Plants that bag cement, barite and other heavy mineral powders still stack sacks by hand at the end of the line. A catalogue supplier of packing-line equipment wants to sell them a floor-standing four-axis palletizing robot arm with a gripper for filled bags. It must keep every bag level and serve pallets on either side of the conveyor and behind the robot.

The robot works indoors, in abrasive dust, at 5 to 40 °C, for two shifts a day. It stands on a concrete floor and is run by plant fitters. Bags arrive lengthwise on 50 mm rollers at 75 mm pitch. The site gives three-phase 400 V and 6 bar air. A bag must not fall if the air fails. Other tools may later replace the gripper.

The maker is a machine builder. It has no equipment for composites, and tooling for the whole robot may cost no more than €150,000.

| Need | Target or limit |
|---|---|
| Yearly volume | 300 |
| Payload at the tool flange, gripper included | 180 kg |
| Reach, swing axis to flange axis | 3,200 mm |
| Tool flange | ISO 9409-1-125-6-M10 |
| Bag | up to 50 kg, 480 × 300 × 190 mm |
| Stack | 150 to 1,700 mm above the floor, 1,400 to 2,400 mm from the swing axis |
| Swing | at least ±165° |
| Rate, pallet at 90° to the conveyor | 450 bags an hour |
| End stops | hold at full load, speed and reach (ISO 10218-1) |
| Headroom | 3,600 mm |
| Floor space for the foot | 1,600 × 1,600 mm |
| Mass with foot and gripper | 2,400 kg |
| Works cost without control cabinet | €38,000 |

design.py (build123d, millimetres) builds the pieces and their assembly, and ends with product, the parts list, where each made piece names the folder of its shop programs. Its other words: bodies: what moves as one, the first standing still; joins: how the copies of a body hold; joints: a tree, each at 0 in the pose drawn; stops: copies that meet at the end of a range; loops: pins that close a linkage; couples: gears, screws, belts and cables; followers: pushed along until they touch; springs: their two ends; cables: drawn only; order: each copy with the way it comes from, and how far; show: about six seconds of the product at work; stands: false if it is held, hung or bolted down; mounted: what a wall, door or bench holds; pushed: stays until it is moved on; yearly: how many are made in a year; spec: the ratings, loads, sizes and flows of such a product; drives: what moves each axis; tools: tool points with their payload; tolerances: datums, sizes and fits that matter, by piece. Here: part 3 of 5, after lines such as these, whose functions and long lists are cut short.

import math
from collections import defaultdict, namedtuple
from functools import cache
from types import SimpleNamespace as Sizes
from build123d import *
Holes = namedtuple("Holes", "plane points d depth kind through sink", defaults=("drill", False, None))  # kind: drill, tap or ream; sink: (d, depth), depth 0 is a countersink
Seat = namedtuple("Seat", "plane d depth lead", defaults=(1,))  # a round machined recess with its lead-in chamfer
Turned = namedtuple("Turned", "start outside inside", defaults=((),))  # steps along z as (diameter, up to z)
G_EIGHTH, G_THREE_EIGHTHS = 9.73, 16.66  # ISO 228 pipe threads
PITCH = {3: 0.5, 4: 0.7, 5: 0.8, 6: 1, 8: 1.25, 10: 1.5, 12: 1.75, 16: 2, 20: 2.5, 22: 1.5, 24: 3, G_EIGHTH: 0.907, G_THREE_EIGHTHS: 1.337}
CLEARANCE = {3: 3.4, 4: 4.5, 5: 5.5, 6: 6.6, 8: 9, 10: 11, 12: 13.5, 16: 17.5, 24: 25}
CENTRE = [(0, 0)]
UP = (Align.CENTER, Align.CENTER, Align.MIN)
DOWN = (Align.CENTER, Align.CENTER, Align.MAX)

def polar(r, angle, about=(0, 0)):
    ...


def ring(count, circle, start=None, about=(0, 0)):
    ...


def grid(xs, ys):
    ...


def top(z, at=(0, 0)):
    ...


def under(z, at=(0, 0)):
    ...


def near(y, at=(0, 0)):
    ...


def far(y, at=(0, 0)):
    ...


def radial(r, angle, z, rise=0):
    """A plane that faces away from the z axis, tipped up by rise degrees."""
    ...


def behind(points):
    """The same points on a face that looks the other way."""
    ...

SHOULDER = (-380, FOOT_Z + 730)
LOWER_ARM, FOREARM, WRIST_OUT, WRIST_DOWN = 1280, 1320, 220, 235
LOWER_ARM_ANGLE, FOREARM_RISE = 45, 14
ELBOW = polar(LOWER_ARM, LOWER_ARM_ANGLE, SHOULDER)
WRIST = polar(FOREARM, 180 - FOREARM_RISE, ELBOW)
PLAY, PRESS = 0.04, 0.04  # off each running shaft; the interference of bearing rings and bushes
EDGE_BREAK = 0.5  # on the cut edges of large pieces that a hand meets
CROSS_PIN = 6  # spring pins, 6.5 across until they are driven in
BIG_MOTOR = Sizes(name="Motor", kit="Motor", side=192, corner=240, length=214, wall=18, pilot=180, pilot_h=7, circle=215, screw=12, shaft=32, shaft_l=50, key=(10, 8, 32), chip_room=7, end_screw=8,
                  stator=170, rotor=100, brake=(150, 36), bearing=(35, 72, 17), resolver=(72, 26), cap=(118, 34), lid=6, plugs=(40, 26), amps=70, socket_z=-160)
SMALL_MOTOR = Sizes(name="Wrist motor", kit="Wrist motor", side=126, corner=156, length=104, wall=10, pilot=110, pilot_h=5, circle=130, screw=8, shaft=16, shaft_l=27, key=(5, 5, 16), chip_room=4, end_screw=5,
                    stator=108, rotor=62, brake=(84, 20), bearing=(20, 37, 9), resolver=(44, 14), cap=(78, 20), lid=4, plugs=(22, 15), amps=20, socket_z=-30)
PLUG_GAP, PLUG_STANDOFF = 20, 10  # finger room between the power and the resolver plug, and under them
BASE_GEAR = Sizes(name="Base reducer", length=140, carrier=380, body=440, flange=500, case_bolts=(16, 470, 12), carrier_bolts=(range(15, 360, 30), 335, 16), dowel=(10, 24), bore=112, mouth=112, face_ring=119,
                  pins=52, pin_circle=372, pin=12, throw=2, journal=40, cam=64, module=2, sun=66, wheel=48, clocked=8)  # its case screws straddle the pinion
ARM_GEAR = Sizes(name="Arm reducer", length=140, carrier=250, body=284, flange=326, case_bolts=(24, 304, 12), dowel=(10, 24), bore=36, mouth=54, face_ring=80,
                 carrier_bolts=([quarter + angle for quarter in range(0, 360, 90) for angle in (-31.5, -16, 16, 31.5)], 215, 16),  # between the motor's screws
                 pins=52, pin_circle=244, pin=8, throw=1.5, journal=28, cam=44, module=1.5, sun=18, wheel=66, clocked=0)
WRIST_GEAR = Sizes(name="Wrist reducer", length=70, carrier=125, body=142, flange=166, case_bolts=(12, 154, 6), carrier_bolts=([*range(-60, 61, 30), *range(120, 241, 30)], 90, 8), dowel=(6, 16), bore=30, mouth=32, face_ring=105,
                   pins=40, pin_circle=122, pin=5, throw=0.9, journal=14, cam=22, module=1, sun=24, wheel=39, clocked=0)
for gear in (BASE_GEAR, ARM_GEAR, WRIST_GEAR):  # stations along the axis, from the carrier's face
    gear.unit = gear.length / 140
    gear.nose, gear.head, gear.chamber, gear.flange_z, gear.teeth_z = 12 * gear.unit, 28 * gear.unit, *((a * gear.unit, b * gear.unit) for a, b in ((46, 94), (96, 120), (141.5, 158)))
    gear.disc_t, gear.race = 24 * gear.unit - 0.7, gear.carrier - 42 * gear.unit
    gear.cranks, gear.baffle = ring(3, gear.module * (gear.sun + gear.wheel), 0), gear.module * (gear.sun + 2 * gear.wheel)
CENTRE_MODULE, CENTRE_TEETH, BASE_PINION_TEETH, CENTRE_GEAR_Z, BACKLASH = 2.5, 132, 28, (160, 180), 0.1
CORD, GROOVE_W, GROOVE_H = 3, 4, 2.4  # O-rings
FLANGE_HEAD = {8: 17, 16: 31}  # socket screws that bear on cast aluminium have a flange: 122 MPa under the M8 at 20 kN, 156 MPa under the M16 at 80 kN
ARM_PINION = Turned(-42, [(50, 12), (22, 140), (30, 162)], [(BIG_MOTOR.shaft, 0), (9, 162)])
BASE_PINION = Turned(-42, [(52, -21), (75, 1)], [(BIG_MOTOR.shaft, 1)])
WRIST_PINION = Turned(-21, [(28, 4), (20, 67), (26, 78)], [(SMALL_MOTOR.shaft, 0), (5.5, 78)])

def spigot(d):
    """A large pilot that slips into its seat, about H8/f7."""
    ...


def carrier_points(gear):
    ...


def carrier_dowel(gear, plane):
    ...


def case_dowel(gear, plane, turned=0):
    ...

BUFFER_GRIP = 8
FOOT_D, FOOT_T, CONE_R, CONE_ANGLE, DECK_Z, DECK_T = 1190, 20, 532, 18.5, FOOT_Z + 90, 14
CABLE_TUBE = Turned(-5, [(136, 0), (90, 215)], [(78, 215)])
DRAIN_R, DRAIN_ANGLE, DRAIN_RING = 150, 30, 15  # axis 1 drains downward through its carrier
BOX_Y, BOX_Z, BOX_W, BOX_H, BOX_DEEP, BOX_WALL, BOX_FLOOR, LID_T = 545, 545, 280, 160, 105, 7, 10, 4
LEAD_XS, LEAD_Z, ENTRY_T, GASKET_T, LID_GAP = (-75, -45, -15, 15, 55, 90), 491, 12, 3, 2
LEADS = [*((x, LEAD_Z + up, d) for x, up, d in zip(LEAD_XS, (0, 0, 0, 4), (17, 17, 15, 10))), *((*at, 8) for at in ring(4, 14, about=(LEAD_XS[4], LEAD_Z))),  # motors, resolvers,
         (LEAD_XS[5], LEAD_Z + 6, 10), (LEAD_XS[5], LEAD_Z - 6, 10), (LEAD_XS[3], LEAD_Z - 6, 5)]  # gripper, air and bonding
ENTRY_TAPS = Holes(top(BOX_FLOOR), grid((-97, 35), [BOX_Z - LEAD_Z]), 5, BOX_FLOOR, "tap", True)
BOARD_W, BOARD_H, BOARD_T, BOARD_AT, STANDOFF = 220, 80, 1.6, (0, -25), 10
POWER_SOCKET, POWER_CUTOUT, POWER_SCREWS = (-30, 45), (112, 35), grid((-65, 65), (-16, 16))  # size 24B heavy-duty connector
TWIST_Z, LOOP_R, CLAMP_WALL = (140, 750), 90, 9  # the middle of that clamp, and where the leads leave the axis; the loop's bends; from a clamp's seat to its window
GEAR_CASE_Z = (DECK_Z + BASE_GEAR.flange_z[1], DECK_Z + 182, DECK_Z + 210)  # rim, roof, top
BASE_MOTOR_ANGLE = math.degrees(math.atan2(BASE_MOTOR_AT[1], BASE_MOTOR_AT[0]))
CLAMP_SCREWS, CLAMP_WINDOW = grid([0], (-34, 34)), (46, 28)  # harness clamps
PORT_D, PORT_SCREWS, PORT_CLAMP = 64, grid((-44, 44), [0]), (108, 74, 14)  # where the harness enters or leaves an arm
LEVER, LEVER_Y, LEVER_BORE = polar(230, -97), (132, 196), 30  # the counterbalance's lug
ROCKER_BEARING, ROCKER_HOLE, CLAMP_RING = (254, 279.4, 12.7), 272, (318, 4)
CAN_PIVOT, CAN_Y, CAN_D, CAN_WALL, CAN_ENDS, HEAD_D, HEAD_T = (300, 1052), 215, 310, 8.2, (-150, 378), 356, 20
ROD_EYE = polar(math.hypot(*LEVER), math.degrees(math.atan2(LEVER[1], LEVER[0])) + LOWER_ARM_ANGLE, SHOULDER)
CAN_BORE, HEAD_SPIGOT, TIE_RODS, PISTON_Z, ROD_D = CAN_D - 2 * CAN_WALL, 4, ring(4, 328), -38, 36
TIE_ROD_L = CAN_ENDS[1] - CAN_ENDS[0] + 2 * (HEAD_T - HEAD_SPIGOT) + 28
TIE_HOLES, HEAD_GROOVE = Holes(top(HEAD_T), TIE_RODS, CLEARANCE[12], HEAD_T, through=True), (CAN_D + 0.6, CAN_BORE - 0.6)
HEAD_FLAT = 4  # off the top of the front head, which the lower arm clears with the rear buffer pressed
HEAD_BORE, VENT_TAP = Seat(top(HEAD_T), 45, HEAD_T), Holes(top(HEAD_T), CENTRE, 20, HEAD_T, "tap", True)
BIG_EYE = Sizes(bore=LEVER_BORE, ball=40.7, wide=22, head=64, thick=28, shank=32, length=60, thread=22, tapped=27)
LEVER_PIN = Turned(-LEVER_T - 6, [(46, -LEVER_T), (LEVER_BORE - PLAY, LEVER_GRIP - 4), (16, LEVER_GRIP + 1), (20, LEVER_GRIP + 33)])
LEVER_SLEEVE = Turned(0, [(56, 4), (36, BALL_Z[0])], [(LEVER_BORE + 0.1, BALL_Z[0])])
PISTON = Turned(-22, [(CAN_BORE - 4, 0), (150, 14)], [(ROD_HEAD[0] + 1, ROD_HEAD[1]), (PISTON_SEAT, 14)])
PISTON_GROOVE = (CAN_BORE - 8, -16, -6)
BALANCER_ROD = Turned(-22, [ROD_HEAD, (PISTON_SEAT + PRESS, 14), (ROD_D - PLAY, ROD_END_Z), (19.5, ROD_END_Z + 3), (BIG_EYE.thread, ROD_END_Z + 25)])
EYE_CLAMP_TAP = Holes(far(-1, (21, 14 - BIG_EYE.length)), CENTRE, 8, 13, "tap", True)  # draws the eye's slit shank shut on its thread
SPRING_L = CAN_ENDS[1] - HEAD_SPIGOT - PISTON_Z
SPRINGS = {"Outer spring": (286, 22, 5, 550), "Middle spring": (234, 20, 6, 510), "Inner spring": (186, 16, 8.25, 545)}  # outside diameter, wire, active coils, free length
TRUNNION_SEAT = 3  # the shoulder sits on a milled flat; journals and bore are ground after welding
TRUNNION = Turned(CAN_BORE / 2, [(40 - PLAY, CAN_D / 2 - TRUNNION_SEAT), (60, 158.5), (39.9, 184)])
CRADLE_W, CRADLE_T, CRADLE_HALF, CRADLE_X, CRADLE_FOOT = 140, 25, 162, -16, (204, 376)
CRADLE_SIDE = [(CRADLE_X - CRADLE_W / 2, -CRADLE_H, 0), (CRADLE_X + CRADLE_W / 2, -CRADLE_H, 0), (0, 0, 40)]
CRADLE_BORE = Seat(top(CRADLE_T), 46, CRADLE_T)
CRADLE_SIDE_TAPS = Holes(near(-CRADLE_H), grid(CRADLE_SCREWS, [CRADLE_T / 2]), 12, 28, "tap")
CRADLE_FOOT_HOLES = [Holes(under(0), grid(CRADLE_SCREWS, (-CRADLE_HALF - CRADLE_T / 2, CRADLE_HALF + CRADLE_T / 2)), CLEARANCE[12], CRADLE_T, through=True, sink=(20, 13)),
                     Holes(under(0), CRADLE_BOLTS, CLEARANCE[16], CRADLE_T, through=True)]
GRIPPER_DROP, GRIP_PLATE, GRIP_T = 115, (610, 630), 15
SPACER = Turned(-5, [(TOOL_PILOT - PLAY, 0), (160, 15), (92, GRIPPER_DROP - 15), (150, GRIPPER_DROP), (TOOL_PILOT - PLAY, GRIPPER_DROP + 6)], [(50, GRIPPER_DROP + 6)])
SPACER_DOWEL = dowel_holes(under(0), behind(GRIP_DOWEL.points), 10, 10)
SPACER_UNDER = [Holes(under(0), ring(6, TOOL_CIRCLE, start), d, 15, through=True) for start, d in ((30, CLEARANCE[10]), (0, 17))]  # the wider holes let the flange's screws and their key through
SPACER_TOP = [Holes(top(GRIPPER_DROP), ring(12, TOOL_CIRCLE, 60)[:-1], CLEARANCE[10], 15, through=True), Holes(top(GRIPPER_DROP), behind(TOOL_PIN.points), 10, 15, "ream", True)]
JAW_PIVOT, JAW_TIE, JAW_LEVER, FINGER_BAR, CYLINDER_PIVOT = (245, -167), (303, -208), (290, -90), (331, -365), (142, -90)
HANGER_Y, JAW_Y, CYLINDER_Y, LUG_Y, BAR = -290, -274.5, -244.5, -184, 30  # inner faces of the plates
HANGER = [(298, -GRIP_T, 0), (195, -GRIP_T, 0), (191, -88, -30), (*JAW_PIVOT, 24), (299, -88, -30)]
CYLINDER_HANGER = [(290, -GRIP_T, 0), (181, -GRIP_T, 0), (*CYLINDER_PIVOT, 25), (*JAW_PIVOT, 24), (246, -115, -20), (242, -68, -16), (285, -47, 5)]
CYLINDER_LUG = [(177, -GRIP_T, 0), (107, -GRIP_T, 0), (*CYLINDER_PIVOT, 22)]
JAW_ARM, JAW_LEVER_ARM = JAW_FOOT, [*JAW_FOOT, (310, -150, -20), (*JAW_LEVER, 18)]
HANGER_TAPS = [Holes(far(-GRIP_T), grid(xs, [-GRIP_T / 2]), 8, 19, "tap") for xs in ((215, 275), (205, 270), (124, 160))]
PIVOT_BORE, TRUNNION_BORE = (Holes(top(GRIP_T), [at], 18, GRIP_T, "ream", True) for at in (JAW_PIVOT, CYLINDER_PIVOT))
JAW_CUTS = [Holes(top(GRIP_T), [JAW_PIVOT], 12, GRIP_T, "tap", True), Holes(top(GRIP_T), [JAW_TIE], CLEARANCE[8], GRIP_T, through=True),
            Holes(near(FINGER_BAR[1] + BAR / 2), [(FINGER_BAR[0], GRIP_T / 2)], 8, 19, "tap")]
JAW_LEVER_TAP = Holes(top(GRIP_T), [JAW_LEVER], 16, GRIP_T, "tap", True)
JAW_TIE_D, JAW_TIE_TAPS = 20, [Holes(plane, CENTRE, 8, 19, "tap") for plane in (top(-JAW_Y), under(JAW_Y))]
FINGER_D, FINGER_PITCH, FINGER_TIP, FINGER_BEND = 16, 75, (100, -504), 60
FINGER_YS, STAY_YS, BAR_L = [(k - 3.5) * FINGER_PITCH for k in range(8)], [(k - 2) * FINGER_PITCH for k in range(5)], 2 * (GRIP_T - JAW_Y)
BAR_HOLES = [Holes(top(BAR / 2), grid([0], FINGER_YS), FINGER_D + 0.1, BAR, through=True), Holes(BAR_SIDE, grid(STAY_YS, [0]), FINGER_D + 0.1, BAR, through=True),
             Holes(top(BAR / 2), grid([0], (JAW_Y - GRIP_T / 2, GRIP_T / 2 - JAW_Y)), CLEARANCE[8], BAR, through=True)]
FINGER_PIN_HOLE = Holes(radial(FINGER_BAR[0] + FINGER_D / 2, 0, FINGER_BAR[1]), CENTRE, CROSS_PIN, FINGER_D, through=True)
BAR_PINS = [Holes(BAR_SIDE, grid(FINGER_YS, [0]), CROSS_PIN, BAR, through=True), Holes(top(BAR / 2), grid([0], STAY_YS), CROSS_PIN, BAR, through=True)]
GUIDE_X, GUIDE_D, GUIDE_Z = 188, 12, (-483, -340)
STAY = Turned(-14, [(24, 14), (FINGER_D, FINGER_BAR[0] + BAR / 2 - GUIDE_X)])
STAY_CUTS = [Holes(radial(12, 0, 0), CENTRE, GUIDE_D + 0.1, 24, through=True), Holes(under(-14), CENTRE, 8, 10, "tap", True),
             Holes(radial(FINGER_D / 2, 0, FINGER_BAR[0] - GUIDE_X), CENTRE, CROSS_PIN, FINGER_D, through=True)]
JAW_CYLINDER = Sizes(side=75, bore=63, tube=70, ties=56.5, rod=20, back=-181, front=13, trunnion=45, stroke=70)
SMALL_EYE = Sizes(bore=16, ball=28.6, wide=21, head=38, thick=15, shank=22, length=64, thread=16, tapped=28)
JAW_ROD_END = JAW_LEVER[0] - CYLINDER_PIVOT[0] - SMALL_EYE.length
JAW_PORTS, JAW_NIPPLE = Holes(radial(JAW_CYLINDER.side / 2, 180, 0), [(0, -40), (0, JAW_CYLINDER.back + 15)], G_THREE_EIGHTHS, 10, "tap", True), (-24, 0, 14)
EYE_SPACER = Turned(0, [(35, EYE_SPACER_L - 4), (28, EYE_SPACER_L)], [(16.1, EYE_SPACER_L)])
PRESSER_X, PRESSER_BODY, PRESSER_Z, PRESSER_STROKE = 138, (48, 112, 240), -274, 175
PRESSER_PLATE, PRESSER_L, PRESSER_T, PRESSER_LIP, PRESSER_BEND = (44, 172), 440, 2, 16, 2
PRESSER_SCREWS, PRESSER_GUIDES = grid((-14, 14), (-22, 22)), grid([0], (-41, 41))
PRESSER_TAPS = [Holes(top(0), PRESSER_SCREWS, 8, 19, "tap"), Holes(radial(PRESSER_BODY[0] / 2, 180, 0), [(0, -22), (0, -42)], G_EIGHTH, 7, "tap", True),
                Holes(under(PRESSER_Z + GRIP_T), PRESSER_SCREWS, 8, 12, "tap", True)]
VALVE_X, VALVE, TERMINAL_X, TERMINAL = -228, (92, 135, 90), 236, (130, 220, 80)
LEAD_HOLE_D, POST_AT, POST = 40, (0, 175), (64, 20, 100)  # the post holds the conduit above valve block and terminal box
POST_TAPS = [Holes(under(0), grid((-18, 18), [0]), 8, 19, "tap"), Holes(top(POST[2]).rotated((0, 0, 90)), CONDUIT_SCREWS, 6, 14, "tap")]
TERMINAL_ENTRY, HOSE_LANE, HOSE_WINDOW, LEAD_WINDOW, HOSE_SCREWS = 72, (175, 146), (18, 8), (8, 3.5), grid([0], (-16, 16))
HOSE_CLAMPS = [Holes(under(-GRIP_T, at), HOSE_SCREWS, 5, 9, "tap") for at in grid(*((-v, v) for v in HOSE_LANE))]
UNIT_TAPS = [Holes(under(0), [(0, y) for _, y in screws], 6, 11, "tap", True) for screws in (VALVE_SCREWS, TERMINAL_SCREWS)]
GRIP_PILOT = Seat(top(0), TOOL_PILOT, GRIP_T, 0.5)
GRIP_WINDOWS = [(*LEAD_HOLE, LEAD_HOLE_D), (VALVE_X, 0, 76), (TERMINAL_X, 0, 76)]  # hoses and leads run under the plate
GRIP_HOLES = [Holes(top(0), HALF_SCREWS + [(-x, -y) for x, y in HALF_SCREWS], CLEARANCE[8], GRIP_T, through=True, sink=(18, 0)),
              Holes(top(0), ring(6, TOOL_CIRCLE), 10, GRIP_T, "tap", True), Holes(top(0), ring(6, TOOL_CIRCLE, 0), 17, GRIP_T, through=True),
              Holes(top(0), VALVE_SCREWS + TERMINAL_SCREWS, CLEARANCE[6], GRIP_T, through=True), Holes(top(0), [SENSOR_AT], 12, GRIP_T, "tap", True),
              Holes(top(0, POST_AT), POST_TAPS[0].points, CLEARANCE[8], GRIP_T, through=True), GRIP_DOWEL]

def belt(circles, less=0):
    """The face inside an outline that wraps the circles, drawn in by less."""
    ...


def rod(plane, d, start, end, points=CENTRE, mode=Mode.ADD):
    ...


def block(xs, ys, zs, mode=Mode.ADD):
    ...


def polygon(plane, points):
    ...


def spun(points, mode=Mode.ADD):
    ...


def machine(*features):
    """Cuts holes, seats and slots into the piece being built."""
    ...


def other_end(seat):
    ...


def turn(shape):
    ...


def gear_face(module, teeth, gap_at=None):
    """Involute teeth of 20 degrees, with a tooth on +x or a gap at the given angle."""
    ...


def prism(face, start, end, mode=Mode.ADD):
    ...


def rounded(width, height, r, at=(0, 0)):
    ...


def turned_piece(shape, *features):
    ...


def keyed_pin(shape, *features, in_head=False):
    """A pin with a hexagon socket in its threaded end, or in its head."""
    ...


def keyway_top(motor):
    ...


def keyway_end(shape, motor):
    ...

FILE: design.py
def pinion(shape, motor, module, teeth, gap_at=None):
    """A sleeve that is keyed on the motor's shaft, with teeth on its last step."""
    start, end = shape.outside[-2][1], shape.outside[-1][1]
    with BuildPart() as piece:
        turn(shape)
        prism(Face(Wire.make_circle(module * teeth / 2 + 2 * module), [gear_face(module, teeth, gap_at).outer_wire()]), start, end, Mode.SUBTRACT)
        block((0, keyway_top(motor)), (-motor.key[0] / 2, motor.key[0] / 2), (shape.start, keyway_end(shape, motor)), Mode.SUBTRACT)
    return piece.part


def make_base_pinion():
    return pinion(BASE_PINION, BIG_MOTOR, CENTRE_MODULE, BASE_PINION_TEETH)


def make_arm_pinion():
    return pinion(ARM_PINION, BIG_MOTOR, ARM_GEAR.module, ARM_GEAR.sun)


def make_wrist_pinion():
    return pinion(WRIST_PINION, SMALL_MOTOR, WRIST_GEAR.module, WRIST_GEAR.sun)


# Counterbalance

CAN_FLATS, CAN_HOLES = ([Seat(plane, d, depth, 0) for plane in (near(-CAN_D / 2), far(CAN_D / 2))] for d, depth in ((62, TRUNNION_SEAT), (40, 12)))


def make_can():
    with BuildPart() as can:
        with BuildSketch(top(CAN_ENDS[0])):
            Circle(CAN_D / 2)
            Circle(CAN_BORE / 2, mode=Mode.SUBTRACT)
        extrude(amount=CAN_ENDS[1] - CAN_ENDS[0])
        machine(*CAN_FLATS, *CAN_HOLES)
    return can.part


def can_end_outline(flat=0):
    with BuildSketch() as outline:
        Circle(HEAD_D / 2)
        if flat:
            split(bisect_by=Plane.YZ.offset(HEAD_D / 2 - flat), keep=Keep.BOTTOM)
    return outline.face()


def can_end(*features, flat=0):
    with BuildPart() as head:
        prism(can_end_outline(flat), 0, HEAD_T)
        tube(*HEAD_GROOVE, HEAD_T - HEAD_SPIGOT, HEAD_T, Mode.SUBTRACT)
        machine(TIE_HOLES, *features)
    return head.part


def make_can_head():
    return can_end(HEAD_BORE, flat=HEAD_FLAT)


def make_can_lid():
    return can_end(VENT_TAP)


def make_trunnion():
    return turned_piece(TRUNNION)


def make_tie_rod():
    with BuildPart() as tie:
        Cylinder(6, TIE_ROD_L, align=UP)
        chamfer(tie.edges().filter_by(GeomType.CIRCLE), 0.5)
    return tie.part


def make_piston():
    with BuildPart() as piston:
        turn(PISTON)
        spun([(r, z) for r, zs in ((PISTON_GROOVE[0] / 2, PISTON_GROOVE[1:]), (CAN_BORE / 2, PISTON_GROOVE[:0:-1])) for z in zs], Mode.SUBTRACT)
    return piston.part


def coil_spring(outer, wire, *_):
    # The room that the coils take; the middle spring is wound against the other two, so that they can't interlock
    return make_ring(outer, outer - 2 * wire, 0, SPRING_L)


def make_outer_spring():
    return coil_spring(*SPRINGS["Outer spring"])


def make_middle_spring():
    return coil_spring(*SPRINGS["Middle spring"])


def make_inner_spring():
    return coil_spring(*SPRINGS["Inner spring"])


def make_balancer_rod():
    return keyed_pin(BALANCER_ROD, in_head=True)


def make_lever_pin():
    return keyed_pin(LEVER_PIN)


def make_lever_sleeve():
    return turned_piece(LEVER_SLEEVE)


def flat_piece(face, thickness, *features):
    with BuildPart() as piece:
        prism(face, 0, thickness)
        machine(*features)
    return piece.part


def make_cradle_side():
    return flat_piece(belt(CRADLE_SIDE), CRADLE_T, CRADLE_BORE, other_end(CRADLE_BORE), CRADLE_SIDE_TAPS)


def make_cradle_foot():
    return flat_piece(rounded(*CRADLE_FOOT, 6, (CRADLE_X, 0)), CRADLE_T, *CRADLE_FOOT_HOLES)


# Gripper

def make_gripper_spacer():
    return turned_piece(SPACER, *SPACER_UNDER, *SPACER_TOP, SPACER_DOWEL)


def gripper_plate_blank():
    with BuildSketch() as blank:
        RectangleRounded(*GRIP_PLATE, 3)
        for x, y, d in GRIP_WINDOWS:
            with Locations((x, y)):
                Circle(d / 2, mode=Mode.SUBTRACT)
    return blank.face()


def make_gripper_plate():
    with BuildPart() as plate:
        prism(gripper_plate_blank(), -GRIP_T, 0)
        chamfer(plate.edges().filter_by(Plane.XY), EDGE_BREAK)
        machine(GRIP_PILOT, *GRIP_HOLES, *HOSE_CLAMPS)
    return plate.part


def make_conduit_post():
    with BuildPart() as post:
        Box(*POST, align=UP)
        machine(*POST_TAPS)
    return post.part


def make_jaw_hanger():
    return flat_piece(belt(HANGER), GRIP_T, PIVOT_BORE, HANGER_TAPS[0])


def make_cylinder_hanger():
    return flat_piece(belt(CYLINDER_HANGER), GRIP_T, PIVOT_BORE, TRUNNION_BORE, HANGER_TAPS[1])


def make_cylinder_lug():
    return flat_piece(belt(CYLINDER_LUG), GRIP_T, TRUNNION_BORE, HANGER_TAPS[2])


def make_jaw_arm():
    return flat_piece(belt(JAW_ARM), GRIP_T, *JAW_CUTS)


def make_jaw_lever_arm():
    return flat_piece(belt(JAW_LEVER_ARM), GRIP_T, *JAW_CUTS, JAW_LEVER_TAP)


def make_jaw_tie():
    with BuildPart() as tie:
        Cylinder(JAW_TIE_D / 2, -2 * JAW_Y)
        machine(*JAW_TIE_TAPS)
    return tie.part


def make_finger_bar():
    with BuildPart() as bar:
        Box(BAR, BAR_L, BAR)
        machine(*BAR_HOLES, *BAR_PINS)
    return bar.part


def make_finger():
    with BuildPart() as finger:
        with BuildLine(Plane.XZ):
            FilletPolyline((FINGER_BAR[0], FINGER_BAR[1] + BAR / 2), (FINGER_BAR[0], FINGER_TIP[1]), FINGER_TIP, radius=FINGER_BEND)
        with BuildSketch(top(FINGER_BAR[1] + BAR / 2, (FINGER_BAR[0], 0))):
            Circle(FINGER_D / 2)
        sweep()
        chamfer(finger.faces().filter_by(GeomType.PLANE).edges(), 2)
        machine(FINGER_PIN_HOLE)
    return finger.part


def make_side_stay():
    return turned_piece(STAY, *STAY_CUTS)


def make_guide_pin():
    with BuildPart() as pin:
        Cylinder(GUIDE_D / 2, GUIDE_Z[1] - GUIDE_Z[0], align=UP)
        chamfer(pin.edges().filter_by(GeomType.CIRCLE), 1)
    return pin.part


def make_eye_spacer():
    return turned_piece(EYE_SPACER)


def make_presser_plate():
    inner, outer, middle = PRESSER_PLATE[0] + PRESSER_T / 2, PRESSER_PLATE[1] - PRESSER_T / 2, PRESSER_T / 2
    with BuildPart() as plate:
        with BuildSketch(Plane.XZ):
            with BuildLine():
                FilletPolyline((inner, PRESSER_LIP), (inner, middle), (outer, middle), (outer, PRESSER_LIP), radius=PRESSER_BEND + middle)
            trace(line_width=PRESSER_T)
        extrude(amount=PRESSER_L / 2, both=True)
        rod(top(0, (PRESSER_X, 0)), CLEARANCE[8], 0, PRESSER_T, PRESSER_SCREWS, Mode.SUBTRACT)
    return plate.part


# Bought drives

def threads(*features):
    """The tapped holes of a bought unit."""
    return [{"male": False, "d": holes.d, "pitch": PITCH[holes.d], "from": holes.plane.from_local_coords((*at, 0)), "to": holes.plane.from_local_coords((*at, -holes.depth))} for holes in features for at in holes.points]


def stud(d, start, end, pitch=None, male=True):
    return [{"male": male, "d": d, "pitch": pitch or PITCH[d], "from": [0, 0, start], "to": [0, 0, end]}]


def end_thread(shape):
    return stud(shape.outside[-1][0], shape.outside[-2][1], shape.outside[-1][1])


def tube(outer, inner, start, end, mode=Mode.ADD):
    spun([(inner / 2, start), (outer / 2, start), (outer / 2, end), (inner / 2, end)], mode)


def make_ring(outer, inner, start, end):
    with BuildPart() as piece:
        tube(outer, inner, start, end)
    return piece.part


def motor_outline(m):
    with BuildSketch() as outline:
        Rectangle(m.side, m.side)
        Circle(m.corner / 2, mode=Mode.INTERSECT)
    return outline.face()


def cap_taps(m):
    return Holes(under(-m.length), [(side * 0.38 * m.cap[0], -side * 0.38 * m.cap[0]) for side in (-1, 1)], 4, m.wall, "tap", True)


def socket_spots(m):
    return [(side * (d + PLUG_GAP) / 2, -(m.side + m.plugs[0]) / 2 - PLUG_STANDOFF) for side, d in zip((-1, 1), m.plugs)]


def make_motor_housing(m):
    """Flange at z = 0, shaft toward +z; the power and resolver sockets stand on its -y side."""
    with BuildPart() as housing:
        prism(motor_outline(m), -m.length, 0)
        rod(top(0), spigot(m.pilot), 0, m.pilot_h)
        tube(m.pilot, m.pilot - 2 * GROOVE_H, 0, GROOVE_W, Mode.SUBTRACT)
        for (x, y), d in zip(socket_spots(m), m.plugs):
            block((x - 0.4 * d, x + 0.4 * d), (y, -m.side / 2), (m.socket_z - 0.4 * d, m.socket_z + 0.4 * d))
            rod(top(m.socket_z, (x, y)), d, -d / 2, d / 2)
            rod(top(m.socket_z, (x, y)), d - 8, -d, d, mode=Mode.SUBTRACT)
        rod(top(0), m.stator, m.wall - m.length, -m.wall, mode=Mode.SUBTRACT)
        rod(top(0), m.bearing[1], m.wall - m.length - m.bearing[2], m.bearing[2] - m.wall, mode=Mode.SUBTRACT)
        rod(top(0), m.bearing[0] + 1, -m.length, m.pilot_h, mode=Mode.SUBTRACT)
        machine(Holes(under(-m.length), ring(4, m.circle), CLEARANCE[m.screw], m.length, through=True, sink=(1.5 * m.screw + 2, m.length - m.wall)), cap_taps(m))
    return housing.part


def make_motor_stator(m):
    front, back = -m.wall - 4, m.wall + m.brake[1] + 4 - m.length
    with BuildPart() as stator:
        tube(m.stator, m.rotor + 2, back + m.wall, front - m.wall)
        with Locations(top((front + back) / 2)), PolarLocations((m.stator + m.rotor) / 4, 12):
            Box(0.3 * (m.stator - m.rotor), 0.26 * m.rotor, front - back)  # coils
    return stator.part


def shaft_tap(m):
    return Holes(top(m.shaft_l), CENTRE, m.end_screw, 2.5 * m.end_screw + 1, "tap")


def make_key(m):
    """DIN 6885 A, in its seat on the motor's shaft."""
    with BuildPart() as key:
        with BuildSketch(Plane.YZ.offset(keyway_top(m) - 0.3)):
            with Locations((0, m.shaft_l - m.chip_room - 0.5 - m.key[2] / 2)):
                SlotOverall(m.key[2], m.key[0], rotation=90)
        extrude(amount=-m.key[1])
    return key.part


def make_motor_rotor(m):
    with BuildPart() as rotor:
        rod(top(0), m.bearing[0] - PLAY, -m.length - m.resolver[1], m.pilot_h + 1)
        rod(top(0), m.bearing[0] + 7, m.wall - m.length + 0.05, -m.wall - 0.05)
        rod(top(0), m.rotor, 2 * m.wall + m.brake[1] + 4 - m.length, -2 * m.wall - 4)
        rod(top(0), m.shaft, 0, m.shaft_l)
        chamfer(rotor.edges().sort_by(Axis.Z)[-1], 0.5)
        add(make_key(m), mode=Mode.SUBTRACT)
        machine(shaft_tap(m))
    return rotor.part


def make_motor_brake(m):
    d, h, z = *m.brake, m.wall - m.length
    with BuildPart() as brake:
        tube(d, m.bearing[0] + 7.2, z, z + h)
        tube(d, 0.8 * d, z + 0.65 * h, z + 0.85 * h, Mode.SUBTRACT)  # the friction disc, between armature and plate
    return brake.part


def make_ball_bearing(bore, outer, width, balls):
    middle, ball = (bore + outer) / 2, 0.3 * (outer - bore)
    with BuildPart() as bearing:
        tube(outer, middle + 0.75 * ball, 0, width)
        tube(middle - 0.75 * ball, bore, 0, width)
        with Locations(top(width / 2)), PolarLocations(middle / 2, balls, 180 / balls):
            Sphere(ball / 2, rotation=(0, 0, 90))
    return bearing.part


def make_motor_resolver(m):
    return make_ring(m.resolver[0], m.bearing[0] + 1, -m.length - m.resolver[1], -m.length)


def make_motor_cap(m):
    """The hood over resolver and screw channels."""
    side, height = m.cap
    with BuildPart() as cap:
        prism(motor_outline(m), -m.length - m.lid, -m.length)
        prism(rounded(side, side, side / 10), -m.length - m.lid - height, -m.length)
        fillet(cap.faces().sort_by(Axis.Z)[0].edges(), 2)
        rod(under(-m.length), side / 4, 0, m.lid + height + 3)
        rod(under(-m.length), 0.85 * side, 0, height, mode=Mode.SUBTRACT)
        machine(Holes(under(-m.length - m.lid - height), cap_taps(m).points, CLEARANCE[4], m.lid + height, through=True, sink=(8, m.lid + height - 12)))
    return cap.part


def carrier_taps(g):
    d = g.carrier_bolts[2]
    return Holes(under(0), carrier_points(g), d, 1.5 * d + 1, "tap", True)


def reducer_dowels(g):
    """The holes in which the dowels of carrier and case are pressed."""
    holes = carrier_dowel(g, top(0)), case_dowel(g, top(g.flange_z[1]), g.clocked)
    return [Holes(plane, points, g.dowel[0], g.dowel[1] / 2, "ream") for plane, points in ((under(0), behind(holes[0].points)), holes[1][:2])]


def face_groove(bore):
    return make_ring(bore + CORD + GROOVE_W, bore + CORD - GROOVE_W, 0, GROOVE_H)


def make_reducer_carrier(g):
    """Two plates on three posts; its face is z = 0."""
    drain_groove = face_groove(DRAIN_RING)
    with BuildPart() as carrier:
        rod(top(0), spigot(g.carrier), 0, g.head)
        chamfer(carrier.edges().sort_by(Axis.Z)[0], 0.5)
        rod(top(0), g.race - PLAY, 0, g.chamber[0])
        rod(top(0), g.race - PLAY, g.chamber[1], g.length)
        rod(top(0), g.race + 12 * g.unit, g.length - g.head, g.length)
        tube(g.body, g.baffle - 2, g.length - 4 * g.unit - 1, g.length, Mode.SUBTRACT)
        rod(top(0), g.cam - 2 * g.throw - 2, *g.chamber, [(-x, -y) for x, y in g.cranks])
        rod(top(0), g.journal, g.head / 2, g.length, g.cranks, Mode.SUBTRACT)
        machine(Seat(under(0), g.bore, g.length, 0), Seat(under(0), g.mouth, g.nose + 1), carrier_taps(g), reducer_dowels(g)[0])
        add(face_groove(g.face_ring), mode=Mode.SUBTRACT)
        if g is BASE_GEAR:  # the drain way, from the discs' floor and from the room over the lip seal
            with Locations(polar(DRAIN_R, DRAIN_ANGLE)):
                Cylinder(5, g.chamber[0], align=UP, mode=Mode.SUBTRACT)
                add(drain_groove, mode=Mode.SUBTRACT)
            rod(radial(DRAIN_R, DRAIN_ANGLE, g.head), 6, 0, g.carrier / 2 - DRAIN_R, mode=Mode.SUBTRACT)
    return carrier.part


def make_reducer_case(g):
    count, circle, d = g.case_bolts
    with BuildPart() as case:
        tube(spigot(g.body), g.carrier + 2, g.nose, g.length)
        tube(g.flange, g.carrier + 2, *g.flange_z)
        tube(g.carrier + 4, g.baffle, g.length - 4 * g.unit, g.length)
        tube(g.carrier + 4, g.pin_circle, *g.chamber)
        rod(top(0), g.pin, g.chamber[0] + 0.5, g.chamber[1] - 0.5, ring(g.pins, g.pin_circle, 0))
        rod(top(0), g.carrier + 20 * g.unit, g.nose, 2 * g.nose, mode=Mode.SUBTRACT)
        tube(g.body, g.body - 2 * GROOVE_H, g.flange_z[1] + 2, g.flange_z[1] + 2 + GROOVE_W, Mode.SUBTRACT)
        rod(top(0), CLEARANCE[d], *g.flange_z, ring(count, circle, 180 / count + g.clocked), Mode.SUBTRACT)
        machine(reducer_dowels(g)[1])
    return case.part


def make_reducer_main_bearing(g):
    return make_ball_bearing(g.race, g.carrier + 2, g.chamber[0] - g.head, 30)


def make_reducer_lip_seal(g):
    return make_lip_seal(spigot(g.carrier), g.carrier + 20 * g.unit, g.nose)


def make_reducer_crank(g):
    """Spur gear, journals and two eccentrics, each drawn over its rollers."""
    with BuildPart() as crank:
        rod(top(0), g.journal - PLAY, g.head / 2 + 0.1, g.teeth_z[0])
        for side in (1, -1):
            extrude(top(g.length / 2, (side * g.throw, 0)) * Face(Wire.make_circle((g.cam - PLAY) / 2)), g.length / 2 - g.chamber[0] - 0.1, dir=(0, 0, -side))
        prism(gear_face(g.module, g.wheel, 180), *g.teeth_z)
    return crank.part


def make_reducer_disc(g):
    """A cycloidal disc with one lobe fewer than the case has pins."""
    def flank(angle):
        pin = Vector(polar(g.pin_circle / 2, angle)) - Vector(polar(g.throw, g.pins * angle))
        return pin - (Vector(polar(g.pin_circle / 2, angle)) - Vector(polar(g.pins * g.throw, g.pins * angle))).normalized() * (g.pin / 2 + 0.25)

    lobe = 360 / (g.pins - 1)
    edges = [Edge.make_three_point_arc(*(flank((k + share) * lobe) for share in shares)) for k in range(g.pins - 1) for shares in ((-0.16, 0, 0.16), (0.16, 0.5, 0.84))]
    with BuildPart() as disc:
        prism(Face(Wire(edges)), 0, g.disc_t)
        rod(top(0), g.cam, 0, g.disc_t, ring(6, 2 * g.cranks[0][0], 0), Mode.SUBTRACT)
        rod(top(0), g.bore + 2 * g.throw + 1, 0, g.disc_t, mode=Mode.SUBTRACT)
    return disc.part


def make_centre_gear():
    g = BASE_GEAR
    with BuildPart() as gear:
        rod(top(0), g.bore - PLAY, g.chamber[1] + 2, g.length + 0.1)
        prism(gear_face(g.module, g.sun), g.length + 0.1, CENTRE_GEAR_Z[0])
        prism(gear_face(CENTRE_MODULE, CENTRE_TEETH, BASE_MOTOR_ANGLE), *CENTRE_GEAR_Z)
        rod(top(0), g.bore + 8, CENTRE_GEAR_Z[1], GEAR_CASE_Z[1] - DECK_Z - 0.2)
        rod(top(0), CABLE_TUBE.outside[1][0] + 4, 0, 200, mode=Mode.SUBTRACT)
    return gear.part


def make_jaw_cylinder():
    """Two end caps and the trunnion flange on four tie rods."""
    c, ties = JAW_CYLINDER, grid(*[(-JAW_CYLINDER.ties / 2, JAW_CYLINDER.ties / 2)] * 2)
    with BuildPart() as barrel:
        for zs in ((c.back, c.back + 30), (-55, -25)):
            prism(rounded(c.side, c.side, 5), *zs)
            for side in (-1, 1):
                prism(rounded(34, 8, 3, (0, side * c.side / 2)), *zs, Mode.SUBTRACT)
        rod(top(0), 8, c.back, 0, ties)
        rod(top(0), 13, -25, 0, ties)
        rod(top(0), 45, -25, 0)
        rod(far(0, (0, -40)), 26, 0, c.side / 2 + 14)  # end lock
        prism(rounded(c.side, 2 * c.trunnion, 4), -c.front, c.front)
        rod(far(0), 16 - PLAY, -c.trunnion - GRIP_T, c.trunnion + GRIP_T)
        rod(top(0), c.rod, -55, c.front, mode=Mode.SUBTRACT)
        rod(top(0), 36, 0, c.front, mode=Mode.SUBTRACT)
        machine(JAW_PORTS)
    return barrel.part


def make_jaw_cylinder_tube():
    return make_ring(JAW_CYLINDER.tube, JAW_CYLINDER.bore, JAW_CYLINDER.back + 30, -55)


def make_jaw_air_fitting():
    """A flow control on a hollow screw, with a swivelling push-in outlet."""
    outlet = Plane(JAW_NIPPLE, z_dir=(1, 0, 0))
    with BuildPart() as fitting:
        rod(top(0), G_THREE_EIGHTHS, -7, 0)
        rod(top(0), 22, 0, 23)
        hexagon(17, 23, 29)
        rod(outlet, 13, 0, 20)
        rod(outlet, 6, 0, -JAW_NIPPLE[0], mode=Mode.SUBTRACT)
        rod(top(0), 8, -7, 19, mode=Mode.SUBTRACT)
    return fitting.part


def make_jaw_piston():
    c = JAW_CYLINDER
    with BuildPart() as piston:
        rod(top(0), c.bore - 2 * PLAY, c.back + 30 + c.stroke, -55)
        rod(top(0), c.rod - PLAY, -55, JAW_ROD_END - 11)
        rod(top(JAW_ROD_END), SMALL_EYE.thread, -11, 24)
    return piston.part


def make_presser_cylinder():
    with BuildPart() as barrel:
        prism(rounded(*PRESSER_BODY[:2], 3), -PRESSER_BODY[2], 0)
        rod(top(0), 32, -30 - PRESSER_STROKE, -15, mode=Mode.SUBTRACT)
        rod(top(0), 16, -PRESSER_BODY[2], -15, mode=Mode.SUBTRACT)
        rod(top(0), 20, -PRESSER_BODY[2], -2, PRESSER_GUIDES, Mode.SUBTRACT)
        for side in (-1, 1):  # switch grooves
            prism(rounded(4, 6, 1, (17, side * PRESSER_BODY[1] / 2)), -PRESSER_BODY[2], 0, Mode.SUBTRACT)
        machine(*PRESSER_TAPS[:2])
    return barrel.part


def make_presser_piston():
    foot = PRESSER_Z + GRIP_T
    with BuildPart() as piston:
        prism(rounded(*PRESSER_BODY[:2], 3), foot, foot + 12)
        rod(top(0), 32 - 2 * PLAY, -30, -15)
        rod(top(0), 16 - PLAY, foot, -15)
        rod(top(0), 20 - PLAY, foot, -5, PRESSER_GUIDES)
        machine(PRESSER_TAPS[2])
    return piston.part


def make_valve_block():
    width, length, height = VALVE
    with BuildPart() as valves:
        Box(width, length, 40, align=UP)
        with Locations(top(40)), GridLocations(0, 27, 1, 4):
            Box(width - 6, 25, height - 52, align=UP)
        with Locations(top(40)), GridLocations(width - 28, 27, 2, 4):
            Box(22, 21, height - 40, align=UP)  # solenoids
        side = Plane.YZ.offset(width / 2)
        rod(side, 24, 0, 42, grid((-22, 22), [22]))  # silencers
        rod(side, 13, -width - 16, -width, grid((-40, -13, 13, 40), [26]))  # flow controls
        for end in (near(-length / 2), far(length / 2)):  # end plates, with their supply port and tie screws
            with Locations(end), Locations((0, 20 * end.y_dir.Z)):
                CounterBoreHole(6, 9, 1, 12)
                with GridLocations(width - 26, 16, 2, 2):
                    CounterBoreHole(2, 4.5, 1, 4)
        machine(UNIT_TAPS[0])
    return valves.part


def make_terminal_box():
    width, length, height = TERMINAL
    with BuildPart() as gland:
        spun([(0, 0), (10, 0), (10, 18), (5, 26), (0, 26)])
        hexagon(24, 0, 4)
        hexagon(24, 8, 18)
    with BuildPart() as box:
        prism(rounded(width, length, 10), 0, height - 22)
        prism(rounded(width - 3, length - 3, 9), 0, height - 20)
        prism(rounded(width, length, 10), height - 20, height)
        fillet(box.faces().sort_by(Axis.Z)[-1].edges(), 4)
        prism(rounded(width - 10, length - 10, 6), 12, height - 4, Mode.SUBTRACT)
        rod(top(0), TERMINAL_ENTRY, 0, 12, mode=Mode.SUBTRACT)
        with Locations(*(Plane((side * width / 2, y, 32), z_dir=(side, 0, 0)) for side, y in ((-1, -45), (-1, 45), (1, -45)))):
            add(gland.part)
        machine(UNIT_TAPS[1])
    return box.part


def make_terminal_block():
    """The input and output module, whose terminal face looks down through the floor of its box."""
    with BuildPart() as module:
        rod(top(0), TERMINAL_ENTRY, 0, 12)
        block((-40, 40), (-66, 66), (12, 34))
        with Locations(top(34)), GridLocations(0, 16, 1, 8):
            Box(60, 14, 16, align=UP)
    return module.part

# Bought standard parts

def make_screw(standard, d, length):
    """The face that bears on the work is z = 0, the shank points to -z."""
    key = {3: 2.5, 4: 3, 5: 4, 6: 5, 8: 6, 10: 8, 12: 10, 16: 14}.get(d, 0)
    with BuildPart() as screw:
        Cylinder(d / 2, length, align=DOWN)
        chamfer(screw.edges().sort_by(Axis.Z)[0], min(0.6, d / 10))
        if standard == "ISO4762":
            Cylinder((1.5 * d + (d < 10)) / 2, d, align=UP)
        elif standard == "flanged":
            Cylinder((1.5 * d + (d < 10)) / 2, d, align=UP)
            Cylinder(FLANGE_HEAD[d] / 2, d / 4, align=UP)
        elif standard == "ISO4017":
            hexagon(1.5 * d, 0, 0.625 * d)
        elif standard == "ISO10642":
            Cone(d / 2, 1.12 * d, 0.62 * d, align=DOWN)
        elif standard == "ISO7380":
            Cone(0.875 * d, 0.5 * d, 0.55 * d, align=UP)
        if standard != "ISO4017":
            crown = screw.part.bounding_box().max.Z
            hexagon({"ISO4762": key, "flanged": key, "ISO4026": d / 2}.get(standard, 0.625 * d), crown - 0.5 * d, crown, Mode.SUBTRACT)
    return screw.part


def hexagon(across, start, end, mode=Mode.ADD):
    prism(polygon(Plane.XY, ring(6, across / math.cos(math.pi / 6), 0)), start, end, mode)


def make_nut(d, across, height, collar=0):
    with BuildPart() as nut:
        hexagon(across, 0, height)
        rod(top(0), across - 2, 0, height + collar)
        rod(top(0), d, 0, height + collar, mode=Mode.SUBTRACT)
    return nut.part


def make_shoulder_screw(length):
    """ISO 7379, 16 mm shoulder and M12 thread."""
    with BuildPart() as screw:
        turn(Turned(-length - 14, [(12, -length), (16 - PLAY, 0), (24, 11)]))
        hexagon(8, 5, 11, Mode.SUBTRACT)
    return screw.part


def make_bearing_cup(p):
    with BuildPart() as cup:
        spun([(0.4 * p.od, 0), (p.od / 2 - 0.5, 0), (p.od / 2, 0.5), (p.od / 2, p.cup), (0.4 * p.od + 0.28 * p.cup, p.cup)])
    return cup.part


def make_bearing_cone(p):
    """The inner ring, with its rollers and cage drawn as one cone."""
    race, rib = 0.4 * p.od - PLAY, p.collar / 2 + 1.5
    with BuildPart() as cone:
        spun([(p.bore / 2, 0), (rib - 2, 0), (rib - 2, 1), (race + 0.28, 1), (race + 0.28 * p.cup, p.cup), (rib, p.cup + 1.5), (rib, p.width), (p.bore / 2, p.width)])
    return cone.part


def make_lip_seal(shaft, outer, width):
    r, h = shaft / 2, (outer - shaft) / 2
    with BuildPart() as seal:
        spun([(r + a * h, b * width) for a, b in ((0.2, 0), (1, 0), (1, 1), (0.75, 1), (0.75, 0.3), (0.35, 0.3), (0.35, 0.95), (0.2, 0.95), (0, 0.78), (0, 0.66), (0.2, 0.3))])
    return seal.part


def make_circlip(p):
    with BuildPart() as clip:
        tube(p.clip[0], 0.85 * p.od, -p.clip[1] / 2, p.clip[1] / 2)
        block((0, p.od), (-4, 4), (-2, 2), Mode.SUBTRACT)
    return clip.part


def make_o_ring(bore):
    with BuildPart() as cord:
        Torus((bore + CORD) / 2, CORD / 2)
    return cord.part


def eye_tap(e):
    return Holes(under(-e.length), CENTRE, e.thread, e.tapped, "tap", True)


def make_rod_end(e):
    with BuildPart() as housing:
        rod(far(0), e.head, -e.thick / 2, e.thick / 2)
        rod(top(0), e.thick - 1, -e.length, 0)
        block((-0.3 * e.head, 0.3 * e.head), (-e.thick / 2, e.thick / 2), (e.tapped + 1 - e.length, 0))
        rod(top(0), e.shank, -e.length, e.tapped + 2 - e.length)
        Sphere(e.ball / 2 + PLAY / 2, rotation=(90, 0, 0), mode=Mode.SUBTRACT)
        for side in (near, far):
            rod(side(0), 1.15 * e.ball, e.wide / 2 - 2, e.wide, mode=Mode.SUBTRACT)
        machine(eye_tap(e))
    return housing.part


def make_balancer_eye():
    """A hydraulic cylinder's eye, with a slit shank and a clamp screw."""
    e, zs = BIG_EYE, (-BIG_EYE.length, BIG_EYE.tapped - BIG_EYE.length)
    with BuildPart() as housing:
        add(make_rod_end(e))
        block((e.thread / 2 + 1, 31), (-e.thick / 2, e.thick / 2), zs)
        block((0, 31), (-1, 1), zs, Mode.SUBTRACT)
        machine(EYE_CLAMP_TAP, Holes(EYE_CLAMP_TAP.plane.offset(e.thick / 2 + 1), CENTRE, CLEARANCE[8], e.thick / 2))
    return housing.part


def make_rod_end_ball(e):
    with BuildPart() as ball:
        Sphere(e.ball / 2, rotation=(90, 0, 0))
        rod(far(0), e.head, -e.wide / 2, e.wide / 2, mode=Mode.INTERSECT)
        rod(far(0), e.bore, -e.wide, e.wide, mode=Mode.SUBTRACT)
    return ball.part


def make_grommet(d, wall):
    return turned_piece(Turned(-wall - 2, [(d + 4, -wall), (d, 0), (d + 10, 3)], [(d - 8, 3)]))


def make_entry_clamp():
    # A split frame with a rubber insert that grips and seals each cable, drawn as one plate round its window
    with BuildPart() as clamp:
        prism(rounded(*PORT_CLAMP[:2], 16), 0, PORT_CLAMP[2])
        prism(rounded(*CLAMP_WINDOW[::-1], 3), 0, PORT_CLAMP[2], Mode.SUBTRACT)
        rod(top(0), CLEARANCE[5], 0, PORT_CLAMP[2], PORT_SCREWS, Mode.SUBTRACT)
    return clamp.part


def make_cable_clamp(window, taps, corner=3):
    # Two halves with a rubber insert that grips each cable, drawn as one block round its window
    width, height = window
    overall = height + 2 * CLAMP_WALL
    with BuildPart() as clamp:
        Box(3 * taps.d, 2 * taps.points[1][1] + 16, overall, align=UP)
        extrude(Plane.YZ * rounded(width, height, min(corner, 0.48 * height), (0, overall / 2)), 12, both=True, mode=Mode.SUBTRACT)
        machine(Holes(top(overall), taps.points, CLEARANCE[taps.d], overall, through=True, sink=(taps.d + 5, 7)))
    return clamp.part


def make_cable_entry():
    with BuildPart() as frame:
        prism(rounded(212, 28, 4, (0, BOX_Z - LEAD_Z)), BOX_FLOOR, BOX_FLOOR + ENTRY_T)
        for x, z, d in LEADS:
            rod(top(BOX_FLOOR), d, 0, ENTRY_T, [(x, BOX_Z - z)], Mode.SUBTRACT)
        rod(top(BOX_FLOOR), CLEARANCE[5], 0, ENTRY_T, ENTRY_TAPS.points, Mode.SUBTRACT)
    return frame.part


def make_cross_pin():
    with BuildPart() as pin:
        turn(Turned(-BAR, [(CROSS_PIN, 0)], [(3.6, 0)]))
        block((0, CROSS_PIN), (-0.3, 0.3), (-BAR, 0), Mode.SUBTRACT)
    return pin.part


def make_motor_plug(d):
    return turned_piece(Turned(-8, [(d - 8, 0), (d, 0.6 * d), (d - 4, 1.5 * d)]))


def make_power_socket():
    with BuildPart() as socket:
        prism(rounded(140, 43, 4), 0, 4)
        prism(rounded(120, 43, 6), 0, 28)
        prism(rounded(110, 34, 3), 14, 28, Mode.SUBTRACT)
        prism(rounded(POWER_CUTOUT[0] - 2, POWER_CUTOUT[1] - 1, 2), -14, 0)
        rod(top(14), 6, 0, 10, grid(range(-45, 16, 15), (-8, 8)))  # 70 A contacts of axes 1 to 3
        rod(top(14), 2.5, 0, 10, grid((30, 38, 46), range(-12, 13, 8)))  # axis 4 and the brakes
        rod(top(0), CLEARANCE[4], 0, 4, POWER_SCREWS, Mode.SUBTRACT)
    return socket.part


def make_fitting(d, reach, across, height, bore, deep=None):
    """A threaded nipple on a hexagon, bored through or so deep: sockets, air fittings, studs, sensor and breather."""
    with BuildPart() as fitting:
        rod(top(0), d, -reach, 0)
        hexagon(across, 0, 5)
        rod(top(0), across - 2, 0, height)
        rod(top(0), bore, height - deep if deep else -reach, height, mode=Mode.SUBTRACT)
    return fitting.part


def make_dowel(d, length):
    return turned_piece(Turned(0, [(d, length)]))


def make_diamond_pin(d, length):
    """Its upper half is relieved, so that it bears only along y."""
    with BuildPart() as pin:
        add(make_dowel(d, length))
        for side in (-1, 1):
            prism(polygon(Plane.XY, [(side * x * d, side * y * d) for x, y in ((0.36, 0), (0.1, -0.52), (1, -0.52), (1, 0.52), (0.1, 0.52))]), length / 2 + 1, length, Mode.SUBTRACT)
    return pin.part


def make_trunnion_bush():
    return turned_piece(Turned(-3, [(52, 0), (CRADLE_BORE.d + 2 * PRESS, 22)], [(40, 22)]))


def make_rocker_bearing(outer):
    """One ring; the balls are drawn as a bead on the inner one."""
    bore, od, width = ROCKER_BEARING
    middle = (bore + od) / 2
    with BuildPart() as race:
        tube(*((od, middle + 3) if outer else (middle - 3, bore)), 0, width)
        with Locations(top(width / 2)):
            Torus(middle / 2, width / 4 + outer * PLAY, mode=Mode.SUBTRACT if outer else Mode.ADD)
    return race.part


def make_rocker_bearing_seal():
    middle = sum(ROCKER_BEARING[:2]) / 2
    return make_ring(middle + 3, middle - 3.8, 0.3, 2)  # its lip presses 0.4 on the inner ring


def make_standoff():
    with BuildPart() as standoff:
        hexagon(5.5, 0, STANDOFF)
        rod(top(0), 3, -6, 0)
        rod(top(0), 3, 3, STANDOFF, mode=Mode.SUBTRACT)
    return standoff.part


def make_end_switch():
    with BuildPart() as switch:
        Box(24, 6, 5, align=UP)
    return switch.part


# Where each copy sits, what it moves with, and the order of assembly

PLACES, BODIES, SCREWS = defaultdict(list), defaultdict(list), {}
JOINS, JOINTS, COUPLES, LOOPS, DRIVES, PLUGS, STUDS = [], [], [], [], [], {}, defaultdict(list)
WORLD, FLIP, FAR = Location(), Rot(180, 0, 0), far(0).location
AT_SHOULDER, AT_ELBOW, AT_WRIST = (Pos(x, 0, z) for x, z in (SHOULDER, ELBOW, WRIST))
AT_LOWER_ARM, AT_FOREARM = AT_SHOULDER * Rot(0, -LOWER_ARM_ANGLE, 0), AT_ELBOW * Rot(0, FOREARM_RISE, 0)
AT_FLANGE = AT_WRIST * Pos(-WRIST_OUT, 0, -WRIST_DOWN)
AT_GRIPPER = AT_FLANGE * Pos(0, 0, -GRIPPER_DROP)
AT_BOX, AT_LEVER = far(BOX_Y, (0, BOX_Z)).location, far(LEVER_Y[1], ROD_EYE).location
AT_CAN = Pos(CAN_PIVOT[0], CAN_Y, CAN_PIVOT[1]) * Rot(0, math.degrees(math.atan2(ROD_EYE[0] - CAN_PIVOT[0], ROD_EYE[1] - CAN_PIVOT[1])), 0)
SIDE_AXIS, UPRIGHT = [0, -1, 0], [0, 0, 1]
# Cap and flange screws are grade 12.9 and hexagon bolts 10.9. Every thread without a locknut gets medium threadlocker, and plugs and air fittings thread sealant
HEADS = {"ISO4762": "Cap screw", "ISO4017": "Hexagon bolt", "ISO10642": "Countersunk screw", "ISO7380": "Button screw", "ISO4026": "Set screw"}


def lift(z):
    return Pos(0, 0, z)


def spot(frame, *point):
    return [round(v, 3) for v in (frame * Pos(*point) if point else frame).position]


def heading(frame, way=(0, 0, 1)):
    return [round(v, 6) for v in ((frame * Pos(*way)).position - frame.position).normalized()]


def put(piece, body, *places, join=None):
    copies = [f"{piece}-{len(PLACES[piece]) + k + 1}" for k in range(len(places))]
    PLACES[piece] += places
    BODIES[body] += copies
    JOINS.extend([copy, *join] for copy in copies if join)
    return copies


def step(copies, frame, travel):
    """The copies come in along the frame's z axis: from above it, or from below if travel is negative."""
    return {"put": copies, "from": heading(frame, (0, 0, travel)), "travel": abs(travel)}


def fit(piece, body, place, travel, join=None):
    return step(put(piece, body, place, join=join), place, travel)


def group(name, steps, frame, travel):
    return [{"group": name, "steps": steps}, step([f"@{name}"], frame, travel)]


def fill(piece, body, frame, holes, above, travel, join=None):
    """One copy over each hole of a pattern."""
    face = frame * holes.plane.location * lift(above - (holes.sink[1] if holes.sink else 0))
    return step(put(piece, body, *(face * Pos(*at) for at in holes.points), join=join), face, travel)


def screw(d, length, body, frame, holes, above=0, standard="ISO4762", travel=None):
    name = f"{HEADS[standard]} M{d}x{length}"
    SCREWS[name] = {"bought": f"{standard} M{d}x{length}"}
    return fill(name, body, frame, holes, above, travel or length + 20)


def sidelong(straight, reach):
    """The copies of a step, one by one: each comes from the side, toward the middle of their pattern, and then goes in."""
    places = [PLACES[piece][int(count) - 1].position for piece, _, count in (copy.rpartition("-") for copy in straight["put"])]
    middle = sum(places, Vector()) / len(places)
    return [{"put": [copy], "path": [list(Vector(straight["from"]) * straight["travel"]), list((place - middle).normalized() * reach)]} for copy, place in zip(straight["put"], places)]


def centred(d):
    return Holes(top(0), CENTRE, d, 0)


def hinge(name, on, moves, frame, axis=SIDE_AXIS, **more):
    JOINTS.append({"name": name, "type": "hinge", "on": on, "moves": moves, "at": spot(frame), "axis": axis, **more})


def oil_plugs(body, frame, *ports, travel=30):
    return [fill("Oil plug", body, frame, port, -1, travel) for port in ports]


def earth_stud(body, frame, tap, above=0):
    STUDS[body].append(frame * tap.plane.location * Pos(*tap.points[0], above))
    return fit("Earth stud", body, STUDS[body][-1], 40)


def locating_pins(body, host, holes):
    """A round pin, and a diamond pin that bears only across the line between the two."""
    first, second = (holes.plane.location * Pos(*at, -holes.depth) * Rot(0, 0, math.degrees(math.atan2(at[1], at[0]))) for at in holes.points)
    return [fit("Dowel 16x30", body, first, 40, (host, "press")), fit("Diamond pin", body, second, 40, (host, "press"))]


def buffer_steps(piece, body, frame, taps):
    return [fit(piece, body, frame * taps.plane.location, 20), fill("Flange screw M8x20", body, frame, taps, BUFFER_GRIP, 130)]


def entry_clamp(body, frame, taps):
    return [fit("Entry clamp", body, frame * taps.plane.location, 30), screw(5, 25, body, frame, taps, PORT_CLAMP[2])]


def o_ring(name, body, frame):
    return {"put": put(f"{name} O-ring", body, frame), "in_place": "opened"}  # a closed ring, stretched over the spigot into its groove


def reducer(g, joint, on_carrier, on_case, frame, axis, sense=1):
    """A reducer with its O-rings and dowels. The cranks turn once for each pin that the case moves on."""
    carrier, case = put(f"{g.name} carrier", on_carrier, frame), put(f"{g.name} case", on_case, frame)
    parts = carrier + case + put(f"{g.name} main bearing", on_case, frame * lift(g.head), frame * lift(g.chamber[1])) + put(f"{g.name} lip seal", on_case, frame * lift(g.nose))
    cranks = [put(f"{g.name} crank", f"{joint} crank {k}", frame * Pos(*at))[0] for k, at in enumerate(g.cranks, 1)]
    for k, at in enumerate(g.cranks, 1):
        hinge(f"{joint} crank {k}", on_carrier, f"{joint} crank {k}", frame * Pos(*at, g.head), axis)
        COUPLES.append({"follows": f"{joint} crank {k}", "drive": joint, "ratio": sense * g.pins, "between": [cranks[k - 1], (case if sense > 0 else carrier)[0]], "unit": True})
    for k, z in enumerate((g.chamber[0], g.chamber[1] - g.disc_t - 0.2), 1):
        side = 3 - 2 * k
        parts += put(f"{g.name} disc", f"{joint} disc {k}", frame * Pos(side * g.throw, 0, z + 0.1) * Rot(0, 0, 90 - 90 * side))
        hinge(f"{joint} disc {k}", f"{joint} crank 1", f"{joint} disc {k}", frame * Pos(g.cranks[0][0] + side * g.throw, 0, z + g.disc_t / 2), axis)
        COUPLES.append({"follows": f"{joint} disc {k}", "drive": f"{joint} crank 1", "ratio": -1, "between": [parts[-1], cranks[0]], "unit": True})
    steps = [{"put": parts + cranks}, fit(f"{g.name} face O-ring", on_carrier, frame * lift(GROOVE_H / 2), -20), o_ring(f"{g.name} spigot", on_case, frame * lift(g.flange_z[1] + 2 + GROOVE_W / 2))]
    for holes, body, host in zip(reducer_dowels(g), (on_carrier, on_case), carrier + case):
        steps.append(fill("Dowel {}x{}".format(*g.dowel), body, frame, holes, -holes.depth, 60, (host, "press")))
    return steps, cranks[0]


def motor(m, joint, body, frame, turned, axis, pinion_piece, wheel, wheel_joint, rating, plug_side=1, phase=0, end_screw=25, grip=5, sleeve=0):
    """A servo motor with its keyed pinion and plugs, then its screws and hood."""
    housing, turning, shaft = frame * Rot(0, 0, turned), f"{joint} rotor", frame * Rot(0, 0, phase)
    parts = put(f"{m.name} housing", body, housing) + put(f"{m.name} stator", body, housing) + put(f"{m.name} rotor", turning, shaft) + put(f"{m.name} brake", body, housing)
    parts += put(f"{m.name} resolver", body, housing) + put(f"{m.name} bearing", body, housing * lift(-m.wall), housing * lift(m.wall - m.length - m.bearing[2]))
    steps = [{"put": parts}, step(put(f"{m.kit} key", turning, shaft), shaft * Rot(0, 90, 0), m.side), fit(pinion_piece, turning, shaft * lift(m.shaft_l), 60)]
    COUPLES.append({"follows": turning, "drive": wheel_joint[0], "ratio": wheel_joint[1], "between": [steps[-1]["put"][0], wheel]})
    if pinion_piece == "Base pinion":
        steps.append(fit("Shaft end washer", turning, shaft * lift(m.shaft_l + 1), 20))
    steps += [screw(m.end_screw, end_screw, turning, shaft, centred(m.end_screw), m.shaft_l + grip), o_ring(m.kit, body, frame * lift(GROOVE_W / 2))]
    hinge(turning, body, turning, frame * lift(-m.wall / 2), axis)
    DRIVES.append({"joint": joint, "by": parts[1:3], **dict(zip(("rated", "peak", "speed"), rating)), "brake": True})
    PLUGS[joint] = [housing * Pos(*at, m.socket_z) * Rot(90 - 90 * plug_side, 0, 0) * lift(d / 2) for at, d in zip(socket_spots(m), m.plugs)]
    # Each plug slides into its socket and is locked by its own union nut
    steps += [fit(f"{m.kit} {plug}", body, place, m.length, (parts[0], "press")) for plug, place in zip(("plug", "signal plug"), PLUGS[joint])]
    seats = Holes(under(-m.wall), ring(4, m.circle), m.screw, 0)
    steps = group(f"{joint} motor", steps, frame, -260)
    if sleeve:
        steps.append(fill("Motor sleeve", body, housing, seats, 0, m.length))
    return [*steps, screw(m.screw, 5 * round((sleeve + m.wall + 1.4 * m.screw) / 5), body, housing, seats, sleeve, travel=m.length + 30),
            fit(f"{m.name} hood", body, housing, -60), screw(4, 20, body, housing, cap_taps(m), 12, travel=70)]
